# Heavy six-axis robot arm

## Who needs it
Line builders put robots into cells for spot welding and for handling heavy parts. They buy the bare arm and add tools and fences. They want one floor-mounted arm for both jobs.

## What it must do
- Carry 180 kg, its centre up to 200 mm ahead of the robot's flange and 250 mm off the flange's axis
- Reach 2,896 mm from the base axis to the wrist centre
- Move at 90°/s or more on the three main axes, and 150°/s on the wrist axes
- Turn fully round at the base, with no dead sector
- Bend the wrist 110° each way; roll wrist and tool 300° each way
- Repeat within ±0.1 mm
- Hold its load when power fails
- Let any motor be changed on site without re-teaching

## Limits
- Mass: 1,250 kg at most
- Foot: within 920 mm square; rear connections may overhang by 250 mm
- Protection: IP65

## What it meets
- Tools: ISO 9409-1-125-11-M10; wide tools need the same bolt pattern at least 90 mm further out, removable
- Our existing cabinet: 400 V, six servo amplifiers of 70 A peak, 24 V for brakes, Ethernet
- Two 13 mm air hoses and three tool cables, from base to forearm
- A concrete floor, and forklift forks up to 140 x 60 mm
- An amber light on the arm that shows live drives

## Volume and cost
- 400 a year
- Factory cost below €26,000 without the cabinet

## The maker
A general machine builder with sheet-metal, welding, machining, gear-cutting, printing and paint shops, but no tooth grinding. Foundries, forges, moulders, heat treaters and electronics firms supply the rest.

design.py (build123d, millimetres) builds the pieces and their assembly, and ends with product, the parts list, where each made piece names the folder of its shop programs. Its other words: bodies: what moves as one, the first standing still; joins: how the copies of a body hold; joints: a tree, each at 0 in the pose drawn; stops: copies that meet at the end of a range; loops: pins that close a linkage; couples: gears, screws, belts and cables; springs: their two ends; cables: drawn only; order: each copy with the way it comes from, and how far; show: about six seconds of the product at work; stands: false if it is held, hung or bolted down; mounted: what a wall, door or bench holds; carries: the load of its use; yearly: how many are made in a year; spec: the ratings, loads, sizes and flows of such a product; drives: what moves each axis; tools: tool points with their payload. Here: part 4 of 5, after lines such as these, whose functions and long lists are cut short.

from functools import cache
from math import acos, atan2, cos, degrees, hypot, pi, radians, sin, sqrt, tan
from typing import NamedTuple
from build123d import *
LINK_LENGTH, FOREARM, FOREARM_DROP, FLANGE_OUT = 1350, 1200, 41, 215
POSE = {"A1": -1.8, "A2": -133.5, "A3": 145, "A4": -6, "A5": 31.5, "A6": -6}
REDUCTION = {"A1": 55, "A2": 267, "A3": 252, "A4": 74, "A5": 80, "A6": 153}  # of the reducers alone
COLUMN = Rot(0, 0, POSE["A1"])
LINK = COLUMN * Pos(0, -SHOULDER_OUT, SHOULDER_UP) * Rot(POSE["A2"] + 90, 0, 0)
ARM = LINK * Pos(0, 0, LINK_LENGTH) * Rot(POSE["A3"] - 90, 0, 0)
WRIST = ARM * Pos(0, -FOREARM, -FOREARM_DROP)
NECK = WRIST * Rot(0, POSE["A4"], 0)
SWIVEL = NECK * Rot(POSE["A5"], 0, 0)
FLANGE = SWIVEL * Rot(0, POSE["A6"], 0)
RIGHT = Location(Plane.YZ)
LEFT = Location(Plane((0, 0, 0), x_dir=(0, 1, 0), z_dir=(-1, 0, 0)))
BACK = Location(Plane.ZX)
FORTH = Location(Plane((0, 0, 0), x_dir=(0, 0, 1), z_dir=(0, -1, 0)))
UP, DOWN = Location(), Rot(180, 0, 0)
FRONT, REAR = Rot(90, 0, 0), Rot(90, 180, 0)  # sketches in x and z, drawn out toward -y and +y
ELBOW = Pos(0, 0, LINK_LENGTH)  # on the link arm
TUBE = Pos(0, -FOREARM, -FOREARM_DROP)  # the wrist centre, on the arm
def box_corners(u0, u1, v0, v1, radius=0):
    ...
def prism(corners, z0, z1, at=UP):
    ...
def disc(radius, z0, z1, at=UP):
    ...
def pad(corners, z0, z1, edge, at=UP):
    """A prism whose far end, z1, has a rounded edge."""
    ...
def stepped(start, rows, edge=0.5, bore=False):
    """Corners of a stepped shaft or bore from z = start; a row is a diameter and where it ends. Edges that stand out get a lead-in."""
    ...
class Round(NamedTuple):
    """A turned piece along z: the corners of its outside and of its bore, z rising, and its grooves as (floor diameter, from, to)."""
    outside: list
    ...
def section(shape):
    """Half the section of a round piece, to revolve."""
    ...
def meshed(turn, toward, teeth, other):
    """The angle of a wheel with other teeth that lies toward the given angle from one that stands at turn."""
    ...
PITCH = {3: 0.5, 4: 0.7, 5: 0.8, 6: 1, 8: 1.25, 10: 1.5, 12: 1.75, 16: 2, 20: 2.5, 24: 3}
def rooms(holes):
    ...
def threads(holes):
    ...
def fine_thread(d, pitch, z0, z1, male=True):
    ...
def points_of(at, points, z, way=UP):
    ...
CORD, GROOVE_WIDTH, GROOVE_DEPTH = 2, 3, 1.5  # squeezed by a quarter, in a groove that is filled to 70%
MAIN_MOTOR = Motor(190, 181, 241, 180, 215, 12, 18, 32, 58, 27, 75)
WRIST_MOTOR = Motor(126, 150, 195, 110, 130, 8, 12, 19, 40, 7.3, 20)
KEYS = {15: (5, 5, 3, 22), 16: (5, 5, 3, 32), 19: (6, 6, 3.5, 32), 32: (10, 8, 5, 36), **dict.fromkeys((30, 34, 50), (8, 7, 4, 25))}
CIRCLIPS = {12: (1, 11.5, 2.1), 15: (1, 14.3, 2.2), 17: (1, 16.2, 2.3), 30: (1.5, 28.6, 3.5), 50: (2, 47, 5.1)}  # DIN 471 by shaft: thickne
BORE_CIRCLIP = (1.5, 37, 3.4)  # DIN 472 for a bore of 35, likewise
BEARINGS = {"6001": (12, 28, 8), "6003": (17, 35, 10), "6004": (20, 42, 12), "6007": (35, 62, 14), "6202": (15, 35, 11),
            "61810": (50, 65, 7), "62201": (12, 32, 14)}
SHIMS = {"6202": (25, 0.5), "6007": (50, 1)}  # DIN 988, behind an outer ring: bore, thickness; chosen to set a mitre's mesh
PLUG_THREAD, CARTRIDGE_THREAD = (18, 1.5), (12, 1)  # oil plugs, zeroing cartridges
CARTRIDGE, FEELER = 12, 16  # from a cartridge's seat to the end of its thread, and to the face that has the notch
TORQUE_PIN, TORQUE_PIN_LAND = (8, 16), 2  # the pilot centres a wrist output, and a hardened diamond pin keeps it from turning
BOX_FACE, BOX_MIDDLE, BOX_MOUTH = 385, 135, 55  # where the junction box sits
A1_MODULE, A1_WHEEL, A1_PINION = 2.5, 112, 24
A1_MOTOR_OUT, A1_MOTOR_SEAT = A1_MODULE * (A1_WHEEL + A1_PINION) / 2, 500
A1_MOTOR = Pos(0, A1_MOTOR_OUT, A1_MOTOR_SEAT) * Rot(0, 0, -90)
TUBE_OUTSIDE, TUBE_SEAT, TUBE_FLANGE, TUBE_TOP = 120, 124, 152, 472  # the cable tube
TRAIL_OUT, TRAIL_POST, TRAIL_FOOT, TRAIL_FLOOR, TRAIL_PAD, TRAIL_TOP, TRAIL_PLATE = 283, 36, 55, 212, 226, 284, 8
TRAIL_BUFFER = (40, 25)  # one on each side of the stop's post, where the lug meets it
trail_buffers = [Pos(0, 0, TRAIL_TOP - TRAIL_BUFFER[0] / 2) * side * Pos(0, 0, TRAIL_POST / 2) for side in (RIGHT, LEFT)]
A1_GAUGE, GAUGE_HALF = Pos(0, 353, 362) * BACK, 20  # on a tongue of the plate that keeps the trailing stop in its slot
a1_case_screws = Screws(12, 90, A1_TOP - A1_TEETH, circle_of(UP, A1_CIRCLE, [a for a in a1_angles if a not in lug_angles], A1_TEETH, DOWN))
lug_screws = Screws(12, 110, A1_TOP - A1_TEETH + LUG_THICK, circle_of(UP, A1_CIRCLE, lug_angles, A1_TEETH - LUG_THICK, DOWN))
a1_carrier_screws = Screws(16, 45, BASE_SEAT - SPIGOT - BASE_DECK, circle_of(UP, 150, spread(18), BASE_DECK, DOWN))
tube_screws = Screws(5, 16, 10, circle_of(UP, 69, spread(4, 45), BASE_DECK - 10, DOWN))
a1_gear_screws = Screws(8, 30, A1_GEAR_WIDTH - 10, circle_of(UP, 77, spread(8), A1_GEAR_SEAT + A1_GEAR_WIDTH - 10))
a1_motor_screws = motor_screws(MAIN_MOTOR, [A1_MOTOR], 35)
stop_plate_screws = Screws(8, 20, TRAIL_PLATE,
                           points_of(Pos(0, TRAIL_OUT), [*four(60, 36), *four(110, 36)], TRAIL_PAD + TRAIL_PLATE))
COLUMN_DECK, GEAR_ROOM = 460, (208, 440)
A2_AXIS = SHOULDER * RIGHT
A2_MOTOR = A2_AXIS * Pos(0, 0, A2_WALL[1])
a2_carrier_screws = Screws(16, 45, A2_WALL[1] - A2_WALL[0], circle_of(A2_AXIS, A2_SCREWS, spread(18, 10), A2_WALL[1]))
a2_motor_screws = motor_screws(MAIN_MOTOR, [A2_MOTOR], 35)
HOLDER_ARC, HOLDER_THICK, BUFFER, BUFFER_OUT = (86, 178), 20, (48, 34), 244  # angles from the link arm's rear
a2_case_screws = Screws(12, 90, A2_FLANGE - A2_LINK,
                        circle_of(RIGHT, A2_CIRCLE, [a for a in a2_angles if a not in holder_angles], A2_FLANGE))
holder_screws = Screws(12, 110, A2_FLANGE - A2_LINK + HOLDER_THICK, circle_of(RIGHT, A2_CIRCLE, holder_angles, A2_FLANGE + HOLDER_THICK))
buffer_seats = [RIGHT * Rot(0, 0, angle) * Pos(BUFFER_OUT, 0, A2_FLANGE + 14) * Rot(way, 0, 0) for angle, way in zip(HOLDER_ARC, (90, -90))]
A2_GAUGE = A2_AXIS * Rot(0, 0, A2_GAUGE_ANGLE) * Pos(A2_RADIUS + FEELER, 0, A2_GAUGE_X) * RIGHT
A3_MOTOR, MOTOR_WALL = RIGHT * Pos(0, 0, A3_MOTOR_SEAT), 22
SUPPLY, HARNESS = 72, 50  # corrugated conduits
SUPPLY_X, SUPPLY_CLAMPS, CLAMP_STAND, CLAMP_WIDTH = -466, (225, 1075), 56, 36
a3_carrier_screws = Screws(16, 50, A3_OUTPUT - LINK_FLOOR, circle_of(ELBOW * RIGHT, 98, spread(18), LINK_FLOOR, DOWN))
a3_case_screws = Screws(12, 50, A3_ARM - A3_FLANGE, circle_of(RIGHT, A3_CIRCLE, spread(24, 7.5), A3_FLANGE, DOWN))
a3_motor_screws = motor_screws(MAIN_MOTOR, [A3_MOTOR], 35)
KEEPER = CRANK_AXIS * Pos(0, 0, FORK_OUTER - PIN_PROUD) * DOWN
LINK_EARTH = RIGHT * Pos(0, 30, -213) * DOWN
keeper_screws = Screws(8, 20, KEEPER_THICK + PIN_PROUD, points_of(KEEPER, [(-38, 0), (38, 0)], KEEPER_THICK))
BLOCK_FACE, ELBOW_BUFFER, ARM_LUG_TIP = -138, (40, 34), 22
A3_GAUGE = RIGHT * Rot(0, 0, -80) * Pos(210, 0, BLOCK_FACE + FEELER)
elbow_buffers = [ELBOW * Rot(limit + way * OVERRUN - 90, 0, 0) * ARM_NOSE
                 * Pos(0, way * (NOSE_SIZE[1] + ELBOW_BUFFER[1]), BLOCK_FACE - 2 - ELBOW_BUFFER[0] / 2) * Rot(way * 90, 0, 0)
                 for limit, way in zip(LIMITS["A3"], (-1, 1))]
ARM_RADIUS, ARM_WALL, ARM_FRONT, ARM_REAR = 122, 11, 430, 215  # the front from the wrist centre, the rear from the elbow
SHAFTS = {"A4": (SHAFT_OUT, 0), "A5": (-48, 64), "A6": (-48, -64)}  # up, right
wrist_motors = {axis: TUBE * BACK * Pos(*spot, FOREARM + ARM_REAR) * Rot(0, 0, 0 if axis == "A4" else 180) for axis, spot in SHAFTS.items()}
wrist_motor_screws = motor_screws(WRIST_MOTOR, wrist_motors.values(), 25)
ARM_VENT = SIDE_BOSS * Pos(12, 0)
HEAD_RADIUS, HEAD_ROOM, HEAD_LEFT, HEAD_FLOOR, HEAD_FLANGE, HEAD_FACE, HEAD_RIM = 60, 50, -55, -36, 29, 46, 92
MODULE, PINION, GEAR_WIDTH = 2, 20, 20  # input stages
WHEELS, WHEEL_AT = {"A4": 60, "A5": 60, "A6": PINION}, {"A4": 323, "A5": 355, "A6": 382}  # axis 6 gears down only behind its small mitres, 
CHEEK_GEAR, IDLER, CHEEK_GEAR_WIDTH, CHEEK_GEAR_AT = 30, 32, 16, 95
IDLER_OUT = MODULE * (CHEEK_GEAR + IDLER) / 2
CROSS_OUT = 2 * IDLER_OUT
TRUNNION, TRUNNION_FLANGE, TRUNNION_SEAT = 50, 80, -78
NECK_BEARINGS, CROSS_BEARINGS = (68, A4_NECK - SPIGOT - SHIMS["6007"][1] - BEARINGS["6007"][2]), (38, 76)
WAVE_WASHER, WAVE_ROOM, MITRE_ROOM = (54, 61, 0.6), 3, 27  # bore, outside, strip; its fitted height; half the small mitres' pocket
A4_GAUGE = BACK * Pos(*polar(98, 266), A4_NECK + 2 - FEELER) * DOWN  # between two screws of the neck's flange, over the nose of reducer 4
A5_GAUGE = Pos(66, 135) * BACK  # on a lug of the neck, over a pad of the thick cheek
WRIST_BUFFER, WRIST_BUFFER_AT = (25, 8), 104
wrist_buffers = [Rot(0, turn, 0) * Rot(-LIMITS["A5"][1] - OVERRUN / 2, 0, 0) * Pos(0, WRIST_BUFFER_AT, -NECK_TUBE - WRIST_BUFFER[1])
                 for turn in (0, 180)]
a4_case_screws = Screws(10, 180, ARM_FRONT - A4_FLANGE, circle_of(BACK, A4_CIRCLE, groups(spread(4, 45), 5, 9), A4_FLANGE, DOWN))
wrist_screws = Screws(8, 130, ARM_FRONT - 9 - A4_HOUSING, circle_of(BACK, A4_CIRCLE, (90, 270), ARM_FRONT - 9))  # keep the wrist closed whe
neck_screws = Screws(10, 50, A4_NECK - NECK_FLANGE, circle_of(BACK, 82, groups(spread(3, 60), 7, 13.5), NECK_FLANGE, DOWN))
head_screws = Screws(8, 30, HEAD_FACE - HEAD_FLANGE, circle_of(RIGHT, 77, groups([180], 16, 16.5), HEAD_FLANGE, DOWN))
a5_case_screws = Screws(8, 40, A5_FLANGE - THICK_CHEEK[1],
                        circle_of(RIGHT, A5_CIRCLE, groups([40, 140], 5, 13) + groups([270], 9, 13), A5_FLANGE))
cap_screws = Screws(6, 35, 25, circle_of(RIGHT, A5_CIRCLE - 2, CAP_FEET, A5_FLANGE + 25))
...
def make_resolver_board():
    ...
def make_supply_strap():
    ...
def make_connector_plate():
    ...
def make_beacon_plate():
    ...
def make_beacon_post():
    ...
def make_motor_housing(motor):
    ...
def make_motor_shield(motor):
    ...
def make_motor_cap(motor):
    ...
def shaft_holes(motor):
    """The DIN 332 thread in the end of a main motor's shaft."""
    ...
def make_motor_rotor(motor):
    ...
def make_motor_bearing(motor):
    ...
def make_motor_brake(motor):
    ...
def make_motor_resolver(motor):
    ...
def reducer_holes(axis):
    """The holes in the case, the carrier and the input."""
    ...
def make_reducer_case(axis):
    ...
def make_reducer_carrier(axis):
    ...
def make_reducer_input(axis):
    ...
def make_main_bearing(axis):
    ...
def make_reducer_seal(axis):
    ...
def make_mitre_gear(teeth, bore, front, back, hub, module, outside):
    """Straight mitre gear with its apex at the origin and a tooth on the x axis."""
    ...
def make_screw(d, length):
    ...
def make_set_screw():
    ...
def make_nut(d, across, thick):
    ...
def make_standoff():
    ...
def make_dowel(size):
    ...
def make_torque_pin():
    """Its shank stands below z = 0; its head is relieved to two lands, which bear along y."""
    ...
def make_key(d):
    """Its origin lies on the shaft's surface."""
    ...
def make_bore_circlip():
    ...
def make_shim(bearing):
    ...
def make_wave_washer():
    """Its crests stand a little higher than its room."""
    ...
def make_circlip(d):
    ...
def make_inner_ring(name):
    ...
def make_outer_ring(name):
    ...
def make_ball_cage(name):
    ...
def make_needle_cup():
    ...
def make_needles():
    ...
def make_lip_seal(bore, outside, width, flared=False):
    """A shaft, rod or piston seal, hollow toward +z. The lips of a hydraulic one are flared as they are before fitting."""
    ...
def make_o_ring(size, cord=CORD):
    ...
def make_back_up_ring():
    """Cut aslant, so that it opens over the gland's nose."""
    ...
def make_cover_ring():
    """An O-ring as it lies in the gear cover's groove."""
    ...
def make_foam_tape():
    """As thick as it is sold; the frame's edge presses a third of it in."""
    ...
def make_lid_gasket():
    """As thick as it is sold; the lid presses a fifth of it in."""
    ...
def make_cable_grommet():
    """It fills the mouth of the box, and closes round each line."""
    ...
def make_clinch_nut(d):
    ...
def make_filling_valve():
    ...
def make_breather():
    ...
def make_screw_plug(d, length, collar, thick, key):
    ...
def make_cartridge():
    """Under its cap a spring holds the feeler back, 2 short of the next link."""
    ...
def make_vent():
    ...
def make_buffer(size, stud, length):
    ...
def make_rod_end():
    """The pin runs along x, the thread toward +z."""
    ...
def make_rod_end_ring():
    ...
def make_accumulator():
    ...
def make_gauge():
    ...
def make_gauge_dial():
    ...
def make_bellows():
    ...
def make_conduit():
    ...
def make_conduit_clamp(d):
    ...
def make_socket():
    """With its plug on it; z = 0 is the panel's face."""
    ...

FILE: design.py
def make_hose_fitting():
    with BuildPart() as fitting:
        revolve(section(Round(stepped(-12, [(20, 0), (24, 22), (28, 44)]), stepped(-12, [(13, 44)], bore=True))), Axis.Z)
        add(make_nut(20, 27, 9))
    return fitting.part


def make_angled_socket():
    """With its plug on it, whose cable leaves along the panel."""
    with BuildPart() as socket:
        revolve(section(Round(stepped(-12, [(20, 0), (26, 4), (22, 12), (26, 50)]))), Axis.Z)
        add(disc(11, 0, 45, Pos(0, 0, 36) * FRONT))
    return socket.part


def make_angled_fitting():
    """Its hose leaves along the panel."""
    elbow = Pos(0, 0, 24) * FRONT
    with BuildPart() as fitting:
        revolve(section(Round(stepped(-12, [(20, 0), (24, 38)]))), Axis.Z)
        add(make_nut(20, 27, 9))
        add([disc(11, 0, 27, elbow), disc(14, 26, 48, elbow)])
        add([disc(6.5, -12, 31), disc(6, 0, 48, elbow)], mode=Mode.SUBTRACT)
    return fitting.part


def make_motor_socket():
    with BuildPart() as socket:
        add(prism(box_corners(-70, 70, -21.5, 21.5, 3), 0, 4))
        add([pad(box_corners(-60, 60, -21.5, 21.5, 4), 4, 29, 2), prism(box_corners(-52, 52, -17, 17, 2), -20, 0)])
        add([prism(box_corners(-54, 54, -17, 17, 2), 14, 29), *rooms(socket_screws.on(MOTOR_SOCKET).clear())], mode=Mode.SUBTRACT)
    return socket.part


def make_earth_lug():
    with BuildPart() as lug:
        with BuildSketch():
            Circle(8)
            Rectangle(9, 26, align=(Align.CENTER, Align.MAX))
            Circle(4.2, mode=Mode.SUBTRACT)
        extrude(amount=EARTH_LUG)
    return lug.part


def make_beacon_base():
    with BuildPart() as base:
        revolve(section(Round([(10, -12, -0.5), (10, 0), (21, 0), (25, 8), (25, 27, 1)])), Axis.Z)
        add(disc(LENS_THREAD[0] / 2, 14, 27), mode=Mode.SUBTRACT)
    return base.part


def make_beacon_lens():
    return lathe_piece(Round([(LENS_THREAD[0] / 2, 17), (LENS_THREAD[0] / 2, 27), (25, 27), (25, 33), (23, 34), (22, 73, 19)]))


# ---------------------------------------------------------------- where the turning parts stand, their teeth in mesh
A1_DRIVE = COLUMN * Pos(0, A1_MOTOR_OUT) * Rot(0, 0, meshed(0, 90, A1_WHEEL, A1_PINION))
A2_DRIVE, A3_DRIVE = COLUMN * A2_AXIS, ARM * RIGHT
wheel_turn = 90 + POSE["A4"]
INPUTS = WRIST * BACK * Rot(0, 0, wheel_turn)
toward = {axis: degrees(atan2(v, u)) for axis, (u, v) in SHAFTS.items()}
input_idler_turn = meshed(wheel_turn, toward["A6"], WHEELS["A6"], PINION)
INPUT_IDLER_AXIS = WRIST * BACK * Pos(*INPUT_IDLER_AT)
drives = [WRIST * BACK * Pos(*SHAFTS[axis]) * Rot(0, 0, meshed(turn, toward[axis], WHEELS[axis], PINION))
          for axis, turn in zip(SHAFTS, (wheel_turn, wheel_turn, input_idler_turn))]
A5_INPUT = NECK * RIGHT * Rot(0, 0, 180 / BIG_MITRE[0])
cross_turn = 180 / SMALL_MITRE[0] + POSE["A5"]
idler_turn = meshed(cross_turn, 180, CHEEK_GEAR, IDLER)
outer_turn = meshed(idler_turn, 180, IDLER, CHEEK_GEAR)
crosses = [SWIVEL * LEFT * Rot(0, 0, cross_turn), SWIVEL * Pos(0, -CROSS_OUT) * LEFT * Rot(0, 0, outer_turn)]
IDLER_AXIS = SWIVEL * Pos(0, -IDLER_OUT) * LEFT
A6_INPUT = SWIVEL * FORTH * Rot(0, 0, 270 + 180 / SMALL_MITRE[0] - outer_turn)
main_motors, small_motors = [COLUMN * A1_MOTOR, COLUMN * A2_MOTOR, ARM * A3_MOTOR], [ARM * place for place in wrist_motors.values()]
cases = dict(zip(POSE, (COLUMN, LINK * RIGHT, A3_DRIVE, WRIST * BACK, SWIVEL * RIGHT, SWIVEL * FORTH)))
carriers = dict(zip(POSE, (UP, A2_DRIVE, LINK * ELBOW * RIGHT, NECK * BACK, NECK * RIGHT, FLANGE * FORTH)))
FRONT_EYE, PISTON_AT = BALANCER * Pos(0, 0, balancer_line.length) * DOWN, BALANCER * Pos(0, 0, rod_shoulder - ROD_LENGTH)
barrel_ends = [BALANCER * Pos(0, 0, barrel_rear) * DOWN, BALANCER * Pos(0, 0, BARREL_FRONT)]
balancer_pins = [LINK * KEEPER, COLUMN * rear_pin]
plugs = [*[("column", COLUMN * at) for at in (column_plug, a1_drain)], *[("link", LINK * at) for at in link_plugs],  # each with its body
         *[("arm", ARM * at) for at in (*elbow_plugs, TUBE * BACK * housing_plug)], ("neck", NECK * head_plug),
         *[("swivel", SWIVEL * at) for at in (RIGHT * cap_plug, bridge_plug, cover_plug, *access_plugs)], ("arm", WRIST * BACK * plate_plug)]
cartridges = [("base", A1_GAUGE), ("column", COLUMN * A2_GAUGE), ("arm", ARM * A3_GAUGE), ("neck", NECK * A4_GAUGE), ("neck", NECK * A5_GAUGE),
              ("swivel", SWIVEL * A6_GAUGE)]
TRAIL = Pos(0, TRAIL_OUT)
buffers = {"Buffer": [LINK * seat for seat in buffer_seats], "Elbow buffer": [LINK * seat for seat in elbow_buffers],
           "Wrist buffer": [SWIVEL * seat for seat in wrist_buffers], "Trailing buffer": [TRAIL * seat for seat in trail_buffers]}
torque_pins = [NECK * head_pin, FLANGE * flange_pin]
sockets, fittings = [*box_sockets, *[ARM * at for at in arm_sockets]], [*box_fittings, *[ARM * at for at in arm_fittings]]
panel_places = [*sockets, *fittings, ARM * BEACON]
panel_backs = [place * Pos(0, 0, -sheet) for place, sheet in zip(panel_places, [SHEET] * len(sockets + fittings) + [POST_THICK])]
earth_lugs = [earth_screws.seats[0] * Pos(0, 0, -EARTH_LUG), earth_screws.seats[0] * Pos(0, 0, -2 * EARTH_LUG - SHEET),
              base_earth_screws.seats[0] * Pos(0, 0, -EARTH_LUG), LINK * LINK_EARTH]

O_RINGS = {  # each with its body and its frame
    **{f"{axis} case": (seal, body, cases[axis])
       for (axis, seal), body in zip(CASE_SEALS.items(), ("column", "link", "arm", "arm", "swivel", "swivel"))},
    **{f"{axis} carrier": (seal, body, carriers[axis])
       for (axis, seal), body in zip(CARRIER_SEALS.items(), ("base", "column", "link", "neck", "neck"))},
    **{f"{axis} motor": (motor.seal, body, place)
       for axis, motor, body, place in zip(POSE, [MAIN_MOTOR] * 3 + [WRIST_MOTOR] * 3, ["column"] * 2 + ["arm"] * 4,
            main_motors + small_motors)},
    **{f"{axis} float": (FLOAT_RING, f"{axis} rotor", drive) for axis, drive in zip(SHAFTS, drives)},
    "plate front": (PLATE_RINGS[0], "arm", WRIST * BACK), "plate rear": (PLATE_RINGS[1], "arm", WRIST * BACK),
    "cable tube": (TUBE_RING, "base", UP), "trunnion": (TRUNNION_RING, "swivel", SWIVEL * LEFT), "piston": (PISTON_RING, "rod", PISTON_AT)}

# Every screw is of class 12.9, and is set with threadlocker.
SCREWS = {  # each set with its body and its frame
    "A1 carrier": (a1_carrier_screws, "base", UP), "A1 case": (a1_case_screws, "column", COLUMN),
    "Lug": (lug_screws, "column", COLUMN), "Centre gear": (a1_gear_screws, "A1 input", COLUMN),
    "A1 motor": (a1_motor_screws, "column", COLUMN), "A2 carrier": (a2_carrier_screws, "column", COLUMN),
    "A2 motor": (a2_motor_screws, "column", COLUMN), "A2 case": (a2_case_screws, "link", LINK),
    "Holder": (holder_screws, "link", LINK), "A3 carrier": (a3_carrier_screws, "link", LINK),
    "A3 case": (a3_case_screws, "arm", ARM), "A3 motor": (a3_motor_screws, "arm", ARM),
    "Wrist motor": (wrist_motor_screws, "arm", ARM), "A4 case": (a4_case_screws, "arm", WRIST),
    "Neck": (neck_screws, "neck", NECK), "Head": (head_screws, "neck", NECK),
    "A5 case": (a5_case_screws, "swivel", SWIVEL), "Cap": (cap_screws, "swivel", SWIVEL),
    "Trunnion": (trunnion_screws, "swivel", SWIVEL), "Cover": (cover_screws, "swivel", SWIVEL),
    "A6 case": (a6_case_screws, "swivel", SWIVEL), "Zeroing plate": (zeroing_plate_screws, "swivel", SWIVEL), "Flange": (tool_screws, "flange", FLANGE),
    "Adapter": (adapter_screws, "flange", FLANGE), "Keeper": (keeper_screws, "link", LINK),
    "Front pin": (front_pin_screws, "link", balancer_pins[0]), "Rear pin": (rear_pin_screws, "column", balancer_pins[1]),
    "Pinion": (pinion_screws, "A1 rotor", A1_DRIVE), "Stop plate": (stop_plate_screws, "base", UP),
    "Box": (box_screws, "base", UP), "Lid": (lid_screws, "base", UP),
    "Socket": (socket_screws, "base", UP), "Earth": (earth_screws, "base", UP),
    "Board": (board_screws, "base", UP), "Rail": (rail_screws, "column", COLUMN),
    "Rail supply": (rail_clamp_screws[SUPPLY], "column", COLUMN), "Rail harness": (rail_clamp_screws[HARNESS], "column", COLUMN),
    "Link clamp": (link_clamp_screws, "link", LINK), "Arm supply": (arm_clamp_screws[SUPPLY], "arm", ARM),
    "Arm harness": (arm_clamp_screws[HARNESS], "arm", ARM), "Strap": (strap_screws, "arm", ARM),
    "Plate": (plate_screws, "arm", ARM), "Beacon plate": (beacon_plate_screws, "arm", ARM),
    "Post": (post_screws, "arm", ARM), "Tube": (tube_screws, "base", UP),
    "Wrist": (wrist_screws, "arm", WRIST), "Flank clamp": (flank_clamp_screws, "column", COLUMN),
    "Base earth": (base_earth_screws, "base", UP), "Link earth": (link_earth_screws, "link", LINK)}


def lift(z):
    return Pos(0, 0, z)


def screwed(name):
    screws, _, frame = SCREWS[name]
    return [frame * seat * make_screw(screws.d, screws.length) for seat in screws.seats]


def o_rings(size):
    return [frame * lift(seal.middle) * make_o_ring(size) for seal, _, frame in O_RINGS.values() if seal.size == size]


def clinched(screws):
    return [seat * lift(-screws.grip - SHEET) * DOWN * make_clinch_nut(screws.d) for seat in screws.seats]


def copies_at(places, piece):
    return [place * piece for place in places]


def in_slots(shaft, slots):
    return [shaft * Pos(d / 2, 0, z) for d, z in slots]


def clipped(place, d, face, way=1):
    return place * lift(face - (way < 0) * CIRCLIPS[d][0]) * make_circlip(d)


if __name__ == "__main__":
    wheel_end = {axis: teeth.end for axis, teeth in wheel_teeth.items()}
    pinion_fronts, pinion_rears = ([drive * lift(z) for drive in drives] for z in (plate_face, PLATE_BEARING))
    mitre_bearings = [*[cross * lift(z) for cross in crosses for z in CROSS_BEARINGS], INPUTS * lift(centre_bearing)]
    neck_bearings, needles = ([INPUTS * lift(z) for z in places] for places in (NECK_BEARINGS, NEEDLE_AT))
    small_bearings = [INPUT_IDLER_AXIS * lift(z) for z in input_idler_bearings]
    assembly = Compound(children=[
        Location() * make_base(),  # Base-1
        COLUMN * make_column(),  # Column-1
        LINK * make_link_arm(),  # Link arm-1
        ARM * make_arm(),  # Arm-1
        NECK * make_wrist_neck(),  # Wrist neck-1
        SWIVEL * make_swivel_frame(),  # Swivel frame-1
        SWIVEL * RIGHT * make_round_cap(),  # Round cap-1
        SWIVEL * make_gear_cover(),  # Gear cover-1
        COLUMN * make_stop_lug(),  # Stop lug-1
        LINK * make_buffer_holder(),  # Buffer holder-1
        TRAIL * make_trailing_stop(),  # Trailing stop-1
        Location() * make_stop_plate(),  # Stop plate-1
        *copies_at(buffers["Buffer"], make_buffer(BUFFER, 10, 16)),  # Buffer
        *copies_at(buffers["Elbow buffer"], make_buffer(ELBOW_BUFFER, 10, 16)),  # Elbow buffer
        *copies_at(buffers["Wrist buffer"], make_buffer(WRIST_BUFFER, 6, 6)),  # Wrist buffer
        *copies_at(buffers["Trailing buffer"], make_buffer(TRAIL_BUFFER, 10, 16)),  # Trailing buffer
        *copies_at(torque_pins, make_torque_pin()),  # Torque pin
        SWIVEL * A6_GAUGE * make_zeroing_plate(),  # Zeroing plate-1
        FLANGE * FORTH * make_tool_flange(),  # Tool flange-1
        FLANGE * FORTH * make_adapter(),  # Adapter-1
        FLANGE * FORTH * DOWEL_AT * make_dowel(DOWEL),  # Dowel-1
        cases["A1"] * make_reducer_case("A1"),  # A1 reducer case-1
        carriers["A1"] * make_reducer_carrier("A1"),  # A1 reducer carrier-1
        COLUMN * make_reducer_input("A1"),  # A1 reducer input-1
        *[cases["A1"] * lift(z) * make_main_bearing("A1") for z in REDUCERS["A1"].bearings],  # A1 main bearing
        cases["A1"] * make_reducer_seal("A1"),  # A1 reducer seal-1
        cases["A2"] * make_reducer_case("A2"),  # A2 reducer case-1
        carriers["A2"] * make_reducer_carrier("A2"),  # A2 reducer carrier-1
        A2_DRIVE * make_reducer_input("A2"),  # A2 reducer input-1
        *[cases["A2"] * lift(z) * make_main_bearing("A2") for z in REDUCERS["A2"].bearings],  # A2 main bearing
        cases["A2"] * make_reducer_seal("A2"),  # A2 reducer seal-1
        cases["A3"] * make_reducer_case("A3"),  # A3 reducer case-1
        carriers["A3"] * make_reducer_carrier("A3"),  # A3 reducer carrier-1
        A3_DRIVE * make_reducer_input("A3"),  # A3 reducer input-1
        *[cases["A3"] * lift(z) * make_main_bearing("A3") for z in REDUCERS["A3"].bearings],  # A3 main bearing
        cases["A3"] * make_reducer_seal("A3"),  # A3 reducer seal-1
        cases["A4"] * make_reducer_case("A4"),  # A4 reducer case-1
        carriers["A4"] * make_reducer_carrier("A4"),  # A4 reducer carrier-1
        INPUTS * make_reducer_input("A4"),  # A4 reducer input-1
        *[cases["A4"] * lift(z) * make_main_bearing("A4") for z in REDUCERS["A4"].bearings],  # A4 main bearing
        cases["A4"] * make_reducer_seal("A4"),  # A4 reducer seal-1
        cases["A5"] * make_reducer_case("A5"),  # A5 reducer case-1
        carriers["A5"] * make_reducer_carrier("A5"),  # A5 reducer carrier-1
        A5_INPUT * make_reducer_input("A5"),  # A5 reducer input-1
        *[cases["A5"] * lift(z) * make_main_bearing("A5") for z in REDUCERS["A5"].bearings],  # A5 main bearing
        cases["A5"] * make_reducer_seal("A5"),  # A5 reducer seal-1
        cases["A6"] * make_reducer_case("A6"),  # A6 reducer case-1
        carriers["A6"] * make_reducer_carrier("A6"),  # A6 reducer carrier-1
        A6_INPUT * make_reducer_input("A6"),  # A6 reducer input-1
        *[cases["A6"] * lift(z) * make_main_bearing("A6") for z in REDUCERS["A6"].bearings],  # A6 main bearing
        cases["A6"] * make_reducer_seal("A6"),  # A6 reducer seal-1
        *copies_at(main_motors, make_motor_housing(MAIN_MOTOR)),  # Main motor stator
        *copies_at(main_motors, make_motor_shield(MAIN_MOTOR)),  # Main motor shield
        *copies_at(main_motors, make_motor_cap(MAIN_MOTOR)),  # Main motor cap
        *copies_at(main_motors, make_motor_brake(MAIN_MOTOR)),  # Main motor brake
        *copies_at(main_motors, make_motor_resolver(MAIN_MOTOR)),  # Main motor resolver
        *copies_at([motor * lift(z) for motor in main_motors for z in (6, MAIN_MOTOR.body - 24)], make_motor_bearing(MAIN_MOTOR)),  # Main motor bearing
        *copies_at([A1_DRIVE * lift(A1_MOTOR_SEAT), *main_motors[1:]], make_motor_rotor(MAIN_MOTOR)),  # Main motor rotor
        *copies_at(small_motors, make_motor_housing(WRIST_MOTOR)),  # Wrist motor stator
        *copies_at(small_motors, make_motor_shield(WRIST_MOTOR)),  # Wrist motor shield
        *copies_at(small_motors, make_motor_cap(WRIST_MOTOR)),  # Wrist motor cap
        *copies_at(small_motors, make_motor_brake(WRIST_MOTOR)),  # Wrist motor brake
        *copies_at(small_motors, make_motor_resolver(WRIST_MOTOR)),  # Wrist motor resolver
        *copies_at([motor * lift(z) for motor in small_motors for z in (6, WRIST_MOTOR.body - 24)], make_motor_bearing(WRIST_MOTOR)),  # Wrist motor bearing
        *copies_at([drive * lift(FOREARM + ARM_REAR) for drive in drives], make_motor_rotor(WRIST_MOTOR)),  # Wrist motor rotor
        Location() * make_cable_tube(),  # Cable tube-1
        COLUMN * lift(COLUMN_DECK) * DOWN * make_lip_seal(TUBE_OUTSIDE, 140, 10),  # Tube seal-1
        COLUMN * make_centre_gear(),  # Centre gear-1
        A1_DRIVE * make_motor_pinion(),  # Motor pinion-1
        A1_DRIVE * make_pinion_cap(),  # Pinion cap-1
        A3_DRIVE * SLEEVE_SET * lift(-1) * make_set_screw(),  # Set screw-1
        A3_DRIVE * lift(A3_ROOM + ELBOW_SEAL[2]) * DOWN * make_lip_seal(*ELBOW_SEAL),  # Elbow seal-1
        A3_DRIVE * make_elbow_shaft(),  # Elbow shaft-1
        A3_DRIVE * make_elbow_sleeve(),  # Elbow sleeve-1
        *copies_at(in_slots(A3_DRIVE, ELBOW_SLOTS), make_key(MAIN_MOTOR.shaft)),  # Key 10
        WRIST * BACK * make_gear_housing(),  # Gear housing-1
        WRIST * BACK * make_bearing_plate(),  # Bearing plate-1
        *copies_at(drives, make_bearing_tower()),  # Bearing tower
        drives[0] * make_a4_pinion_shaft(),  # A4 pinion shaft-1
        drives[1] * make_a5_pinion_shaft(),  # A5 pinion shaft-1
        drives[2] * make_a6_pinion_shaft(),  # A6 pinion shaft-1
        *copies_at(pinion_fronts, make_inner_ring("6004")),  # Inner ring 6004
        *copies_at(pinion_fronts, make_outer_ring("6004")),  # Outer ring 6004
        *copies_at(pinion_fronts, make_ball_cage("6004")),  # Ball cage 6004
        *copies_at(pinion_rears, make_inner_ring("6003")),  # Inner ring 6003
        *copies_at(pinion_rears, make_outer_ring("6003")),  # Outer ring 6003
        *copies_at(pinion_rears, make_ball_cage("6003")),  # Ball cage 6003
        *[clipped(drive, 17, plate_clip) for drive in drives],  # Circlip 17
        *copies_at([drive * lift(TOWER_END) * DOWN for drive in drives], make_lip_seal(17, 35, SEAL_WIDTH)),  # Pinion seal
        *copies_at([at for drive in drives for at in in_slots(drive, PINION_SLOTS)], make_key(STUB_SIZE)),  # Stub key
        *copies_at(drives, make_connecting_tube()),  # Connecting tube
        *copies_at([drive * lift(STUB[0]) for drive in drives], make_pinion_hub()),  # Pinion hub
        *copies_at([drive * lift(shaft_end) * DOWN for drive in drives], make_motor_hub()),  # Motor hub
        INPUTS * make_a4_wheel(),  # A4 wheel-1
        INPUTS * make_a5_wheel(),  # A5 wheel-1
        INPUTS * make_a6_wheel(),  # A6 wheel-1
        INPUT_IDLER_AXIS * make_input_pin(),  # Input pin-1
        INPUT_IDLER_AXIS * Rot(0, 0, input_idler_turn) * make_input_idler(),  # Input idler-1
        clipped(INPUTS, 50, wheel_end["A4"]),  # Circlip 50-1
        INPUTS * make_hollow_shaft(),  # Hollow shaft-1
        *copies_at(in_slots(INPUTS, HOLLOW_SLOTS), make_key(WHEEL_BORES["A5"])),  # Key 8
        clipped(INPUTS, 30, wheel_end["A5"]),  # Circlip 30-1
        *copies_at(neck_bearings, make_inner_ring("6007")),  # Inner ring 6007
        *copies_at(neck_bearings, make_outer_ring("6007")),  # Outer ring 6007
        *copies_at(neck_bearings, make_ball_cage("6007")),  # Ball cage 6007
        INPUTS * lift(NECK_BEARINGS[0] - WAVE_ROOM) * make_wave_washer(),  # Wave washer-1
        INPUTS * lift(neck_ends[1]) * make_shim("6007"),  # Shim 62-1
        *copies_at([INPUTS, A5_INPUT], make_mitre_gear(*BIG_MITRE)),  # Large mitre gear
        INPUTS * make_centre_shaft(),  # Centre shaft-1
        *copies_at(needles, make_needle_cup()),  # Needle cup
        *copies_at(needles, make_needles()),  # Needles
        *copies_at([*in_slots(INPUTS, CENTRE_SLOTS), *[at for cross in crosses for at in in_slots(cross, CROSS_SLOTS)]], make_key(15)),  # Key 5
        *[clipped(IDLER_AXIS, 12, idler_teeth.end), clipped(INPUT_IDLER_AXIS, 12, input_idler_teeth.start, -1)],  # Circlip 12
        *copies_at(small_bearings, make_inner_ring("6001")),  # Inner ring 6001
        *copies_at(small_bearings, make_outer_ring("6001")),  # Outer ring 6001
        *copies_at(small_bearings, make_ball_cage("6001")),  # Ball cage 6001
        *copies_at([INPUTS, *crosses, A6_INPUT * lift(CROSS_OUT)], make_mitre_gear(*SMALL_MITRE)),  # Small mitre gear
        SWIVEL * LEFT * make_trunnion(),  # Trunnion-1
        NECK * LEFT * lift(trunnion_end) * make_inner_ring("61810"),  # Inner ring 61810-1
        NECK * LEFT * lift(trunnion_end) * make_outer_ring("61810"),  # Outer ring 61810-1
        NECK * LEFT * lift(trunnion_end) * make_ball_cage("61810"),  # Ball cage 61810-1
        NECK * LEFT * lift(-HEAD_LEFT) * DOWN * make_lip_seal(TRUNNION, 65, 8),  # Trunnion seal-1
        *copies_at(crosses, make_cross_shaft()),  # Cross shaft
        *copies_at(mitre_bearings, make_inner_ring("6202")),  # Inner ring 6202
        *copies_at(mitre_bearings, make_outer_ring("6202")),  # Outer ring 6202
        *copies_at(mitre_bearings, make_ball_cage("6202")),  # Ball cage 6202
        *copies_at([*[cross * lift(cross_outer) for cross in crosses], INPUTS * lift(centre_end)], make_shim("6202")),  # Shim 35
        *copies_at([*[cross * lift(cross_clip) for cross in crosses], INPUTS * lift(centre_bearing - BORE_CIRCLIP[0])], make_bore_circlip()),  # Bore circlip
        *copies_at(crosses, make_cheek_gear()),  # Cheek gear
        *[clipped(cross, 15, cheek_teeth.end) for cross in crosses],  # Circlip 15
        *[clipped(INPUTS, 15, SMALL_MITRE[3]), clipped(INPUTS, 15, WHEEL_AT["A6"], -1)],  # Circlip 15
        IDLER_AXIS * make_idler_pin(),  # Idler pin-1
        IDLER_AXIS * Rot(0, 0, idler_turn) * make_idler(),  # Idler-1
        IDLER_AXIS * lift(idler_bearing) * make_inner_ring("62201"),  # Inner ring 62201-1
        IDLER_AXIS * lift(idler_bearing) * make_outer_ring("62201"),  # Outer ring 62201-1
        IDLER_AXIS * lift(idler_bearing) * make_ball_cage("62201"),  # Ball cage 62201-1
        BALANCER * make_barrel(),  # Barrel-1
        barrel_ends[0] * make_barrel_end(),  # Barrel end-1
        barrel_ends[1] * make_gland(),  # Gland-1
        *copies_at([end * lift(-CORD_AT) for end in barrel_ends], make_o_ring(end_groove[0] - 0.2, END_CORD)),  # End O-ring
        barrel_ends[1] * lift(end_groove[2]) * make_back_up_ring(),  # Back-up ring-1
        *o_rings(19),  # O-ring 19
        *o_rings(39),  # O-ring 39
        *o_rings(47),  # O-ring 47
        *o_rings(113),  # O-ring 113
        *o_rings(121),  # O-ring 121
        *o_rings(132),  # O-ring 132
        *o_rings(158),  # O-ring 158
        *o_rings(173),  # O-ring 173
        *o_rings(183),  # O-ring 183
        *o_rings(205),  # O-ring 205
        *o_rings(278),  # O-ring 278
        *o_rings(350),  # O-ring 350
        *o_rings(440),  # O-ring 440
        SWIVEL * make_cover_ring(),  # Cover O-ring-1
        barrel_ends[1] * lift(ROD_SEAL[2]) * DOWN * make_lip_seal(ROD, ROD_SEAL[0], ROD_SEAL[2] - ROD_SEAL[1], True),  # Rod seal-1
        PISTON_AT * make_piston_rod(),  # Piston rod-1
        PISTON_AT * make_piston(),  # Piston-1
        PISTON_AT * lift(PISTON_SEAL[1]) * make_lip_seal(PISTON_SEAL[0], BARREL_BORE, PISTON_SEAL[2] - PISTON_SEAL[1], True),  # Piston seal-1
        *copies_at([FRONT_EYE, BALANCER], make_rod_end()),  # Rod end
        *copies_at([FRONT_EYE * RIGHT, BALANCER * RIGHT], make_rod_end_ring()),  # Rod end ring
        BALANCER * lift(EYE_REACH) * make_nut(EYE_THREAD[0], *LOCK_NUT),  # Lock nut-1
        BALANCER * make_bellows(),  # Bellows-1
        *copies_at([BALANCER * port for port in accumulator_ports], make_accumulator()),  # Accumulator
        BALANCER * gauge_port * make_gauge(),  # Gauge-1
        BALANCER * gauge_port * make_gauge_dial(),  # Gauge dial-1
        BALANCER * filler_port * make_filling_valve(),  # Filling valve-1
        BALANCER * breather_port * make_breather(),  # Breather-1
        balancer_pins[0] * make_front_pin(),  # Front pin-1
        balancer_pins[1] * make_rear_pin(),  # Rear pin-1
        balancer_pins[0] * make_keeper_plate(),  # Keeper plate-1
        balancer_pins[1] * make_pin_cap(),  # Pin cap-1
        *copies_at([at for _, at in plugs], make_screw_plug(PLUG_THREAD[0], 12, 23, 4, 8)),  # Oil plug
        *copies_at([at for _, at in cartridges], make_cartridge()),  # Zeroing cartridge
        ARM * ARM_VENT * make_vent(),  # Vent-1
        Location() * make_box_frame(),  # Box frame-1
        Location() * make_box_lid(),  # Box lid-1
        *clinched(lid_screws),  # Clinch nut M5
        *clinched(socket_screws),  # Clinch nut M4
        *copies_at([Pos(side * (BOX_HALF - SHEET - FOAM[1] / 2), 0) for side in (-1, 1)], make_foam_tape()),  # Foam tape
        *copies_at(points_of(PANEL, [(0, z) for z in LID_ROWS], -SHEET - GASKET_GAP / 2), make_lid_gasket()),  # Lid gasket
        BOX_WAY * make_cable_grommet(),  # Cable grommet-1
        BOARD * make_resolver_board(),  # Resolver board-1
        *copies_at(points_of(BOARD, BOARD_HOLES, -STANDOFF), make_standoff()),  # Standoff
        MOTOR_SOCKET * make_motor_socket(),  # Motor socket-1
        *copies_at(earth_lugs, make_earth_lug()),  # Earth lug
        earth_lugs[1] * lift(-6.8) * make_nut(8, 13, 6.8),  # Earth nut-1
        *copies_at([box_sockets[0] * Rot(0, 0, -90), *box_sockets[1:]], make_angled_socket()),  # Angled socket
        *copies_at(box_fittings, make_angled_fitting()),  # Angled fitting
        *copies_at(sockets[4:], make_socket()),  # Socket
        *copies_at(fittings[2:], make_hose_fitting()),  # Hose fitting
        *copies_at([place * lift(-3) for place in panel_backs], make_nut(20, 24, 3)),  # Panel nut
        COLUMN * make_conduit_rail(),  # Conduit rail-1

        *copies_at([COLUMN * rail_clamps[SUPPLY], *[LINK * at for at in link_clamps], ARM * arm_clamps[SUPPLY], COLUMN * flank_clamp], make_conduit_clamp(SUPPLY)),  # Supply clamp
        *copies_at([COLUMN * rail_clamps[HARNESS], ARM * arm_clamps[HARNESS]], make_conduit_clamp(HARNESS)),  # Harness clamp
        LINK * Pos(SUPPLY_X, 0) * make_conduit(),  # Supply conduit-1
        ARM * make_supply_strap(),  # Supply strap-1
        ARM * make_connector_plate(),  # Connector plate-1
        *copies_at([ARM * seat * lift(-CLAMP_FOOT - STRAP_THICK - 6.8) for seat in arm_clamp_screws[SUPPLY].seats], make_nut(8, 13, 6.8)),  # Clamp nut
        ARM * make_beacon_plate(),  # Beacon plate-1
        ARM * make_beacon_post(),  # Beacon post-1
        ARM * BEACON * make_beacon_base(),  # Beacon base-1
        ARM * BEACON * make_beacon_lens(),  # Beacon lens-1
        *screwed("A1 carrier"),  # A1 carrier screw
        *screwed("Tube"),  # Tube screw
        *screwed("A1 case"),  # A1 case screw
        *screwed("Lug"),  # Lug screw
        *screwed("Centre gear"),  # Centre gear screw
        *screwed("A1 motor"),  # A1 motor screw
        *screwed("A2 carrier"),  # A2 carrier screw
        *screwed("A2 motor"),  # A2 motor screw
        *screwed("A2 case"),  # A2 case screw
        *screwed("Holder"),  # Holder screw
        *screwed("A3 carrier"),  # A3 carrier screw
        *screwed("A3 case"),  # A3 case screw
        *screwed("A3 motor"),  # A3 motor screw
        *screwed("Wrist motor"),  # Wrist motor screw
        *screwed("A4 case"),  # A4 case screw
        *screwed("Neck"),  # Neck screw
        *screwed("Head"),  # Head screw
        *screwed("A5 case"),  # A5 case screw
        *screwed("Cap"),  # Cap screw
        *screwed("Trunnion"),  # Trunnion screw
        *screwed("Cover"),  # Cover screw
        *screwed("A6 case"),  # A6 case screw
        *screwed("Zeroing plate"),  # Zeroing plate screw
        *screwed("Flange"),  # Flange screw
        *screwed("Adapter"),  # Adapter screw
        *screwed("Keeper"),  # Keeper screw
        *screwed("Front pin"),  # Front pin screw
        *screwed("Rear pin"),  # Rear pin screw
        *screwed("Pinion"),  # Pinion screw
        *screwed("Stop plate"),  # Stop plate screw
        *screwed("Box"),  # Box screw
        *screwed("Lid"),  # Lid screw
        *screwed("Socket"),  # Socket screw
        *screwed("Earth"),  # Earth screw
        *screwed("Board"),  # Board screw
        *screwed("Rail"),  # Rail screw
        *screwed("Rail supply"),  # Rail supply screw
        *screwed("Rail harness"),  # Rail harness screw
        *screwed("Link clamp"),  # Link clamp screw
        *screwed("Arm supply"),  # Arm supply screw
        *screwed("Arm harness"),  # Arm harness screw
        *screwed("Strap"),  # Strap screw
        *screwed("Plate"),  # Plate screw
        *screwed("Beacon plate"),  # Beacon plate screw
        *screwed("Post"),  # Post screw
        *screwed("Wrist"),  # Wrist screw
        *screwed("Flank clamp"),  # Flank clamp screw
        *screwed("Base earth"),  # Base earth screw
        *screwed("Link earth"),  # Link earth screw
    ])


# ---------------------------------------------------------------- product
def some(name, *numbers):
    return [f"{name}-{k}" for k in numbers]


def firsts(*names):
    return [f"{name}-1" for name in names]


def screw_copies(name):
    return some(f"{name} screw", *range(1, len(SCREWS[name][0].seats) + 1))


def o_ring(name):
    size = O_RINGS[name][0].size
    return f"O-ring {size:g}-{[key for key, (seal, _, _) in O_RINGS.items() if seal.size == size].index(name) + 1}"


def spot(place, z=0):
    return [round(v, 3) for v in (place * lift(z)).position]


def way(place, length=1):
    return [round(length * v, 6) for v in Plane(place).z_dir]


def made(name, material, finish, **more):
    return {name: {"folder": name.lower().replace(" ", "_"), "material": material, "finish": finish, **more}}


def bought(name, sold_as, material, finish, grams, **more):
    return {name: {"bought": sold_as, "material": material, "finish": finish, "grams": round(grams, 1), **more}}


def motor_pieces(name, motor, sold_as, grams):
    shares = {"stator": (0.46, BLACK), "shield": (0.1, BLACK), "cap": (0.04, BLACK), "rotor": (0.26, STEEL),
              "brake": (0.1, "blackened steel"), "resolver": (0.02, "copper"), "bearing": (0.01, STEEL)}
    return {key: entry for part, (share, finish) in shares.items()
            for key, entry in bought(f"{name} {part}", sold_as, "steel", finish, share * grams,
                                     threads=threads(shaft_holes(motor) * (part == "rotor"))).items()}


def reducer_pieces(axis):
    unit = REDUCERS[axis]
    sold_as = f"cycloidal reducer {round(2 * max(corner[0] for corner in unit.case.outside))} mm, {REDUCTION[axis]}:1, with main bearings and seal, {RATED[axis]} N m"
    parts = [("reducer case", "steel", ORANGE), ("reducer carrier", "steel", ORANGE if axis == "A5" else "blackened steel"),
             ("reducer input", "steel", STEEL), ("main bearing", "steel", STEEL), ("reducer seal", "rubber FKM", RUBBER)]
    return {key: entry for (part, material, finish), kilograms, holes in zip(parts, unit.kilograms, [*reducer_holes(axis), [], []])
            for key, entry in bought(f"{axis} {part}", sold_as, material, finish, 1000 * kilograms, threads=threads(holes)).items()}


def motor_of(axis):
    """The copies that stand still, and the rotor."""
    name, k = ("Main motor", int(axis[1])) if axis < "A4" else ("Wrist motor", int(axis[1]) - 3)
    return [*[f"{name} {part}-{k}" for part in ("stator", "shield", "cap", "brake", "resolver")],
            *some(f"{name} bearing", 2 * k - 1, 2 * k)], f"{name} rotor-{k}"


def case_of(axis):
    return [*firsts(f"{axis} reducer case", f"{axis} reducer seal"), *some(f"{axis} main bearing", 1, 2)]


def rings(size, k):
    return [f"Inner ring {size}-{k}", f"Ball cage {size}-{k}", f"Outer ring {size}-{k}"]


def shaft_line(k):
    return [f"A{k + 3} pinion shaft-1", *[f"{name}-{k}"
            for name in ("Wrist motor rotor", "Connecting tube", "Pinion hub", "Motor hub", "Stub key", "Circlip 17", "Inner ring 6004",
                         "Inner ring 6003")]]


ORANGE, BLACK, STEEL, RUBBER, ZINC = "#e4661e paint", "#1e1f22 paint", "ground steel", "black rubber", "zinc steel"
IRON, ALLOY, GEAR_STEEL, SHAFT_STEEL, MILD, STRONG = "ductile iron", "aluminium A356", "case-hardening steel 16MnCr5", "alloy steel 42CrMo4", "mild steel S235", "structural steel S355"
EFFICIENCY = 0.8
RATIO = {axis: REDUCTION[axis] * stage for axis,
         stage in zip(POSE, (A1_WHEEL / A1_PINION, 1, 1, *[teeth / PINION for teeth in WHEELS.values()]))}
MOTORS = dict(zip(POSE, [MAIN_MOTOR] * 3 + [WRIST_MOTOR] * 3))
RATED = {axis: int(round(MOTORS[axis].torque * RATIO[axis] * EFFICIENCY - 5, -1)) for axis in POSE}
PAINTED_OVER = ("A1 case", "Lug", "A2 carrier", "A2 case", "Holder", "A3 case", "A3 carrier", "Neck", "Head", "A5 case", "A6 case")
plug_thread, panel_thread = fine_thread(*PLUG_THREAD, 0, -12), fine_thread(20, 1.5, 0, -12)
end_thread = fine_thread(*END_THREAD, -END_DEPTH[0], -RELIEF)
ROD_EYE = "hydraulic rod eye 40 with a hardened sleeve in a sealed PTFE-lined plain bearing, M36x2 female, 100 kN"

pieces = {key: entry for group in [
    made("Base", IRON, BLACK), made("Column", IRON, ORANGE), made("Link arm", IRON, ORANGE), made("Arm", ALLOY, ORANGE),
    made("Wrist neck", IRON, ORANGE), made("Swivel frame", ALLOY, ORANGE),
    made("Round cap", ALLOY, ORANGE), made("Gear cover", ALLOY, ORANGE), made("Stop lug", IRON, ORANGE),
    made("Buffer holder", IRON, ORANGE),
    made("Gear housing", "aluminium 6061-T6", ORANGE), made("Bearing plate", "aluminium 6061-T6", ORANGE),
    made("Tool flange", "steel C45", "bright steel"), made("Adapter", "aluminium 7075-T6", "aluminium"),
    *[made(name, GEAR_STEEL, STEEL) for name in ("Centre gear", "Motor pinion", "A4 pinion shaft", "A5 pinion shaft", "A6 pinion shaft",
            "A4 wheel", "A5 wheel", "A6 wheel", "Input idler", "Cheek gear", "Idler", "Centre shaft")],
    *[made(name, SHAFT_STEEL, STEEL) for name in ("Hollow shaft", "Cross shaft", "Front pin", "Rear pin", "Trunnion", "Idler pin",
            "Input pin")],
    *[made(name, "steel C45", "bright steel") for name in ("Elbow shaft", "Elbow sleeve", "Pinion cap", "Bearing tower")],
    made("Cable tube", "steel C45", "blackened steel"), made("Trailing stop", SHAFT_STEEL, "blackened steel"),
    *[made(name, STRONG, "bright steel") for name in ("Connecting tube", "Pinion hub", "Motor hub")],
    made("Barrel", STRONG, BLACK, threads=[fine_thread(*END_THREAD, z, z + way * END_DEPTH[0], False)
            for z, way in ((barrel_rear, 1), (BARREL_FRONT, -1))]),
    made("Barrel end", "steel C45", BLACK, threads=[end_thread, fine_thread(*EYE_THREAD, END_FLANGE + RELIEF, BARREL_END.outside[-1][1])]),
    made("Gland", IRON, BLACK, threads=[end_thread]),
    made("Piston", IRON, "bright steel", threads=[fine_thread(*PISTON_THREAD, PISTON_SPAN[0], 0, False)]),
    made("Piston rod", SHAFT_STEEL, "chrome",
         threads=[fine_thread(*PISTON_THREAD, PISTON_SPAN[0], -RELIEF), fine_thread(*EYE_THREAD, ROD_LENGTH + RELIEF, ROD_LENGTH + STUD)]),
    *[made(name, MILD, BLACK) for name in ("Keeper plate", "Pin cap", "Box frame", "Box lid", "Beacon plate", "Beacon post")],
    made("Conduit rail", STRONG, BLACK), made("Stop plate", STRONG, BLACK), made("Zeroing plate", STRONG, BLACK),
    made("Supply strap", STRONG, "dark grey paint"), made("Connector plate", STRONG, ZINC),
    made("Resolver board", "FR4", "green"),
    motor_pieces("Main motor", MAIN_MOTOR, "AC servomotor 190, 400 V 5.5 kW, 27 N m at 22.5 A, 73 V per 1000 rpm, to 5000 rpm, "
                 "with shaft seal, 24 V 60 N m brake and resolver", 27000),
    motor_pieces("Wrist motor", WRIST_MOTOR, "AC servomotor 126, 400 V 2.5 kW, 7.3 N m at 8.6 A, 51 V per 1000 rpm, to 7200 rpm, "
                 "with shaft seal, 24 V 16 N m brake and resolver", 11000),
    *[reducer_pieces(axis) for axis in POSE],
    *[bought(f"{part} {size}", f"deep groove ball bearing {size}, {d} x {outside} x {width}, open", "bearing steel", STEEL,
             share * (outside ** 2 - d ** 2) * width * 0.0042)
      for size, (d, outside, width) in BEARINGS.items() for part, share in (("Inner ring", 0.36), ("Ball cage", 0.1), ("Outer ring", 0.5))],
    *[bought(name, "needle roller bearing HK1512 with drawn cup and cage, 15 x 21 x 12", "bearing steel", "bright steel", 5.5)
      for name in ("Needle cup", "Needles")],
    *[bought(name, f"case-hardened and ground mitre gear, module {size[5]:g}, {size[0]} teeth, bore {size[1]} with keyway", "steel",
             "blackened steel", grams) for name, size, grams in (("Large mitre gear", BIG_MITRE, 370), ("Small mitre gear", SMALL_MITRE, 95))],
    *[bought(name, f"parallel key {w} x {h} x {length}, DIN 6885 A", "steel C45", "bright steel", w * h * length * 0.0074)
      for name, d in (("Key 5", 15), ("Stub key", STUB_SIZE), ("Key 8", 30), ("Key 10", 32)) for w, h, _, length in [KEYS[d]]],
    bought("Bore circlip", "bore circlip DIN 472 35 x 1.5, groove 37 x 1.6", "spring steel", "blackened spring steel", 3.5, flexible=True),
    *[bought(f"Shim {BEARINGS[size][1]}", f"shim ring {bore} x {BEARINGS[size][1]} x {thick:g}, steel, DIN 988", "steel", "bright steel",
             (BEARINGS[size][1] ** 2 - bore ** 2) * thick * 0.0062) for size, (bore, thick) in SHIMS.items()],
    bought("Wave washer", "wave spring washer {} x {} x {} for a 62 mm ball bearing, 250 N".format(*WAVE_WASHER), "spring steel",
           "blackened spring steel", 3, flexible=True),
    bought("Torque pin", "hardened diamond locating pin {} m6 x {}, steel, straight, its head relieved to two lands".format(*TORQUE_PIN),
           "bearing steel", STEEL, 5.1),
    *[bought(f"Circlip {d}", f"shaft circlip DIN 471 {d} x {t}, groove {groove} x {t + 0.1:g}", "spring steel", "blackened spring steel",
             d * t * w * 0.02, flexible=True) for d, (t, groove, w) in CIRCLIPS.items()],
    *[bought(name, f"rotary shaft seal {size}, type A, fkm", "rubber FKM", RUBBER, grams)
      for name, size, grams in (("Tube seal", "120 x 140 x 10", 60), ("Pinion seal", "17 x 35 x 7", 9),
                                ("Trunnion seal", "50 x 65 x 8", 18), ("Elbow seal", "52 x 72 x 8", 26))],
    bought("Rod seal", "hydraulic rod seal 40 x 50 x 7, polyurethane u-cup, 400 bar", "rubber", "blue plastic", 5),
    bought("Back-up ring", f"scarf-cut back-up ring {gland_groove[0]:g} x {BARREL_BORE} x {BACK_UP}, PTFE, 400 bar", "PTFE", "white plastic", 1.5,
           flexible=True),
    bought("Piston seal", "hydraulic piston seal 63 x 53 x 8, polyurethane u-cup, 400 bar", "rubber", "blue plastic", 8),
    {f"O-ring {seal.size:g}": {"bought": f"ORING {seal.size:g}x{CORD}"} for seal, _, _ in O_RINGS.values()},
    {f"Clinch nut M{d}": {"bought": f"CLINCH M{d}"} for d in CLINCH},
    bought("Cover O-ring", f"O-ring {cover_groove().length / pi - CORD:.0f} x {CORD}, nitrile", "rubber NBR", RUBBER, 2),
    bought("Foam tape", "self-adhesive sealing tape {} x {}, EPDM foam".format(*FOAM), "foam", RUBBER, 8),
    bought("Lid gasket", "self-adhesive sealing strip {} x {}, EPDM".format(*GASKET), "rubber EPDM", RUBBER, 12),
    bought("Cable grommet", f"split cable entry grommet for a {2 * BOX_MOUTH} mm hole and {len(BUNDLE)} lines, EPDM, IP65", "rubber EPDM", RUBBER, 210),
    bought("Vent", "pressure equalising vent M18x1.5 with membrane and seal, IP67", "steel", ORANGE, 60, threads=[plug_thread]),
    bought("Filling valve", "filling coupling M18x1.5 with check valve, seal and cap, 630 bar", "steel", ZINC, 70, threads=[plug_thread]),
    bought("Breather", "sintered breather M10x1", "brass", "brass", 9, threads=[fine_thread(*BREATHER_THREAD, 0, -8)]),
    {"End O-ring": {"bought": f"ORING {end_groove[0] - 0.2:g}x{END_CORD}"}, "Set screw": {"bought": f"ISO4026 M{SET_SCREW}x{SET_SCREW}"},
     "Dowel": {"bought": "ISO2338 {}x{}".format(*DOWEL)}, "Clamp nut": {"bought": "ISO4032 M8"}, "Earth nut": {"bought": "ISO4032 M8"}},
    bought("Rod end", ROD_EYE, "steel", BLACK, 2900,
           threads=[fine_thread(*EYE_THREAD, EYE_REACH, EYE_REACH - STUD - 4, False)]),
    bought("Rod end ring", ROD_EYE, "steel", STEEL, 1000),
    bought("Lock nut", "thin hexagon nut M36x2, DIN 936, 55 across, 14 thick", "steel", BLACK, 180,
           threads=[fine_thread(*EYE_THREAD, 0, LOCK_NUT[1], False)]),
    bought("Bellows", "rod bellows 56 / 76, 70 to 270 long, chloroprene", "rubber CR", RUBBER, 70),
    bought("Accumulator", "diaphragm accumulator 0.75 l, 330 bar, nitrogen, M18x1.5 with seal", "steel", BLACK, 4200,
           threads=[plug_thread]),
    bought("Gauge", "back-entry pressure gauge 63, 0 to 315 bar, G1/4 with seal, 24 V contact that opens below 150 bar", "stainless steel", "stainless steel", 190,
           threads=[fine_thread(*GAUGE_THREAD, 0, -11)]),
    bought("Gauge dial", "back-entry pressure gauge 63, 0 to 315 bar, G1/4 with seal, 24 V contact that opens below 150 bar", "aluminium", "white paint", 10),
    *[bought(name, "stop buffer {} x {} with M10 stud, polyurethane".format(*size), "TPU", f"{colour} plastic", grams,
             threads=[fine_thread(10, PITCH[10], 0, -16)])
      for name, size, colour, grams in (("Buffer", BUFFER, "white", 90), ("Elbow buffer", ELBOW_BUFFER, "white", 68),
                                        ("Trailing buffer", TRAIL_BUFFER, "black", 54))],
    bought("Wrist buffer", "stop buffer 25 x 8 with M6 stud, polyurethane", "TPU", "black plastic", 9, threads=[fine_thread(6, PITCH[6], 0, -6)]),
    bought("Oil plug", "screw plug M18x1.5 with captive seal, steel, hexagon socket 8", "steel", ORANGE, 32, threads=[plug_thread]),
    bought("Zeroing cartridge", "gauge cartridge M12x1 with sprung feeler pin and cap", "steel", "blackened steel", 22,
           threads=[fine_thread(*CARTRIDGE_THREAD, 0, -CARTRIDGE)]),
    bought("Standoff", "hexagon standoff M3 x 10 with a 6 mm stud, brass", "brass", "brass", 2.2,
           threads=[fine_thread(3, 0.5, 0, -6), fine_thread(3, 0.5, STANDOFF, STANDOFF - 6, False)]),
    bought("Motor socket", "heavy-duty socket 24B in bulkhead housing with gasket, 690 V 70 A, IP65", "aluminium", "grey paint", 380),
    bought("Earth lug", "ring terminal M8, 16 mm2", "copper", "tin", 3.5),
    bought("Socket", "circular connector M23, panel mount M20x1.5, with seal and keyed plug, 250 V 8 A, IP67", "brass", "nickel", 120,
           threads=[panel_thread]),
    bought("Hose fitting", "bulkhead hose fitting M20x1.5 for 13 mm hose, with seal, 16 bar", "brass", "nickel", 130, threads=[panel_thread]),
    bought("Angled socket", "circular connector M23, panel mount M20x1.5, with seal and angled keyed plug, 250 V 8 A, IP67", "brass", "nickel",
           150, threads=[panel_thread]),
    bought("Angled fitting", "angled bulkhead hose fitting M20x1.5 for 13 mm hose, with seal, 16 bar", "brass", "nickel", 170,
           threads=[panel_thread]),
    bought("Panel nut", "thin panel nut M20x1.5, hexagon 24, 3 thick, brass", "brass", "nickel", 5.3,
           threads=[fine_thread(20, 1.5, 0, 3, False)]),
    *[bought(name, f"conduit clamp for {d} mm corrugated conduit, polyamide", "PA6", "black plastic", 3 * d)
      for name, d in (("Supply clamp", SUPPLY), ("Harness clamp", HARNESS))],
    bought("Supply conduit", f"corrugated conduit {SUPPLY} mm, polyamide", "PA6", "black plastic", 520),
    bought("Beacon base", "LED beacon base 50 mm, 24 V 2 W", "PC", "black plastic", 45,
           threads=[panel_thread, fine_thread(*LENS_THREAD, 27, 14, False)]),
    bought("Beacon lens", "amber dome 50 mm, M42x1.5", "PC", "#f29111 plastic", 35, threads=[fine_thread(*LENS_THREAD, 27, 17)]),
    {f"{name} screw": {"bought": f"ISO4762 M{s.d}x{s.length}", "finish": ORANGE if name in PAINTED_OVER else ZINC if name == "A4 case"
                       else "blackened steel"} for name, (s, _, _) in SCREWS.items()},
] for key, entry in group.items()}

bodies = {
    "base": firsts("Base"), "trailing stop": [*firsts("Trailing stop"), *some("Trailing buffer", 1, 2)],
    "column": [*firsts("Column", "Stop lug", "Tube seal", "A2 reducer carrier", "Conduit rail", "Supply clamp", "Harness clamp", "Pin cap"),
               "Rear pin-1", "Rod end ring-2", "Supply clamp-5", *case_of("A1"), *motor_of("A1")[0], *motor_of("A2")[0]],
    "link": [*firsts("Link arm", "Buffer holder", "A3 reducer carrier", "Supply conduit", "Front pin", "Rod end ring", "Keeper plate"),
             *some("Buffer", 1, 2), *some("Elbow buffer", 1, 2), *some("Supply clamp", 2, 3), "Earth lug-4", *case_of("A2")],
    "arm": [*firsts("Arm", "Gear housing", "Bearing plate", "Elbow seal", "Input pin", "Vent", "Ball cage 6003", "Ball cage 6004",
                    "Supply strap", "Connector plate", "Beacon plate", "Beacon post", "Beacon base", "Beacon lens"),
            "Supply clamp-4", "Harness clamp-2", "Circlip 12-2", *some("Inner ring 6001", 1, 2), "Outer ring 6202-5", "Shim 35-3",
            "Bore circlip-3",
            *[copy for name in ("Bearing tower", "Outer ring 6004", "Outer ring 6003", "Pinion seal") for copy in some(name, 1, 2, 3)],
            *some("Socket", 1, 2, 3), *some("Hose fitting", 1, 2), *some("Panel nut", 5, 6, 7, 10, 11, 12), *some("Clamp nut", 1, 2),
            *case_of("A3"), *case_of("A4"), *[copy for axis in ("A3", "A4", "A5", "A6") for copy in motor_of(axis)[0]]],
    "neck": [*firsts("Wrist neck", "A4 reducer carrier", "A5 reducer carrier", "Outer ring 61810", "Ball cage 61810", "Trunnion seal",
                     "Wave washer", "Shim 62", "Torque pin"), *some("Outer ring 6007", 1, 2)],
    "swivel": [*firsts("Swivel frame", "Zeroing plate", "Round cap", "Gear cover", "Cover O-ring", "Trunnion", "Inner ring 61810", "Idler pin", "Circlip 12"),
               *some("Outer ring 6202", 1, 2, 3, 4), *some("Shim 35", 1, 2), *some("Bore circlip", 1, 2), *some("Wrist buffer", 1, 2),
               *rings("62201", 1)[:2], *case_of("A5"), *case_of("A6")],
    "flange": [*firsts("Tool flange", "Adapter", "Dowel", "A6 reducer carrier"), "Torque pin-2"],
    "A1 input": firsts("A1 reducer input", "Centre gear"),
    "A1 rotor": firsts("Main motor rotor", "Motor pinion", "Pinion cap"),
    "A2 rotor": ["Main motor rotor-2", "A2 reducer input-1"],
    "A3 rotor": ["Main motor rotor-3", *firsts("A3 reducer input", "Elbow shaft", "Elbow sleeve", "Set screw"), *some("Key 10", 1, 2)],
    "A4 input": firsts("A4 reducer input", "A4 wheel", "Circlip 50"),
    **{f"A{k + 3} rotor": shaft_line(k) for k in (1, 2, 3)},
    "hollow shaft": [*firsts("Hollow shaft", "A5 wheel", "Large mitre gear", "Circlip 30"),
                     *[copy for name in ("Key 8", "Inner ring 6007", "Ball cage 6007", "Needle cup") for copy in some(name, 1, 2)]],
    "A5 input": ["A5 reducer input-1", "Large mitre gear-2"],
    "centre shaft": [*firsts("Centre shaft", "A6 wheel", "Small mitre gear"), *rings("6202", 5)[:2], *some("Key 5", 1, 2),
                     *some("Circlip 15", 3, 4)],
    **{name: [*[f"{piece}-{k}" for piece in ("Cross shaft", "Cheek gear", "Circlip 15")], f"Small mitre gear-{k + 1}",
              *some("Key 5", 2 * k + 1, 2 * k + 2), *rings("6202", 2 * k - 1)[:2], *rings("6202", 2 * k)[:2]]
       for k, name in ((1, "inner cross shaft"), (2, "outer cross shaft"))},
    "needles": some("Needles", 1, 2), "A5 cages": ["Ball cage 6004-2", "Ball cage 6003-2"], "A6 front cage": ["Ball cage 6004-3"],
    "A6 rear cage": ["Ball cage 6003-3"],
    "idler front cage": ["Ball cage 6001-1"], "idler rear cage": ["Ball cage 6001-2"],
    "input idler": ["Input idler-1", *some("Outer ring 6001", 1, 2)],
    "idler": firsts("Idler", "Outer ring 62201"),
    "A6 input": ["A6 reducer input-1", "Small mitre gear-4"],
    "barrel": [*firsts("Barrel", "Barrel end", "Lock nut", "Gland", "Rod seal", "Bellows", "Gauge", "Gauge dial", "Filling valve", "Breather"),
               "Rod end-2", "Back-up ring-1", *some("End O-ring", 1, 2), *some("Accumulator", 1, 2)],
    "rod": firsts("Piston rod", "Piston", "Piston seal", "Rod end")}
for name, places in (("Oil plug", plugs), ("Zeroing cartridge", cartridges)):
    for k, (body, _) in enumerate(places):
        bodies[body].append(f"{name}-{k + 1}")
for name, (_, body, _) in SCREWS.items():
    bodies[body] += screw_copies(name)
for name, (_, body, _) in O_RINGS.items():
    bodies[body].append(o_ring(name))
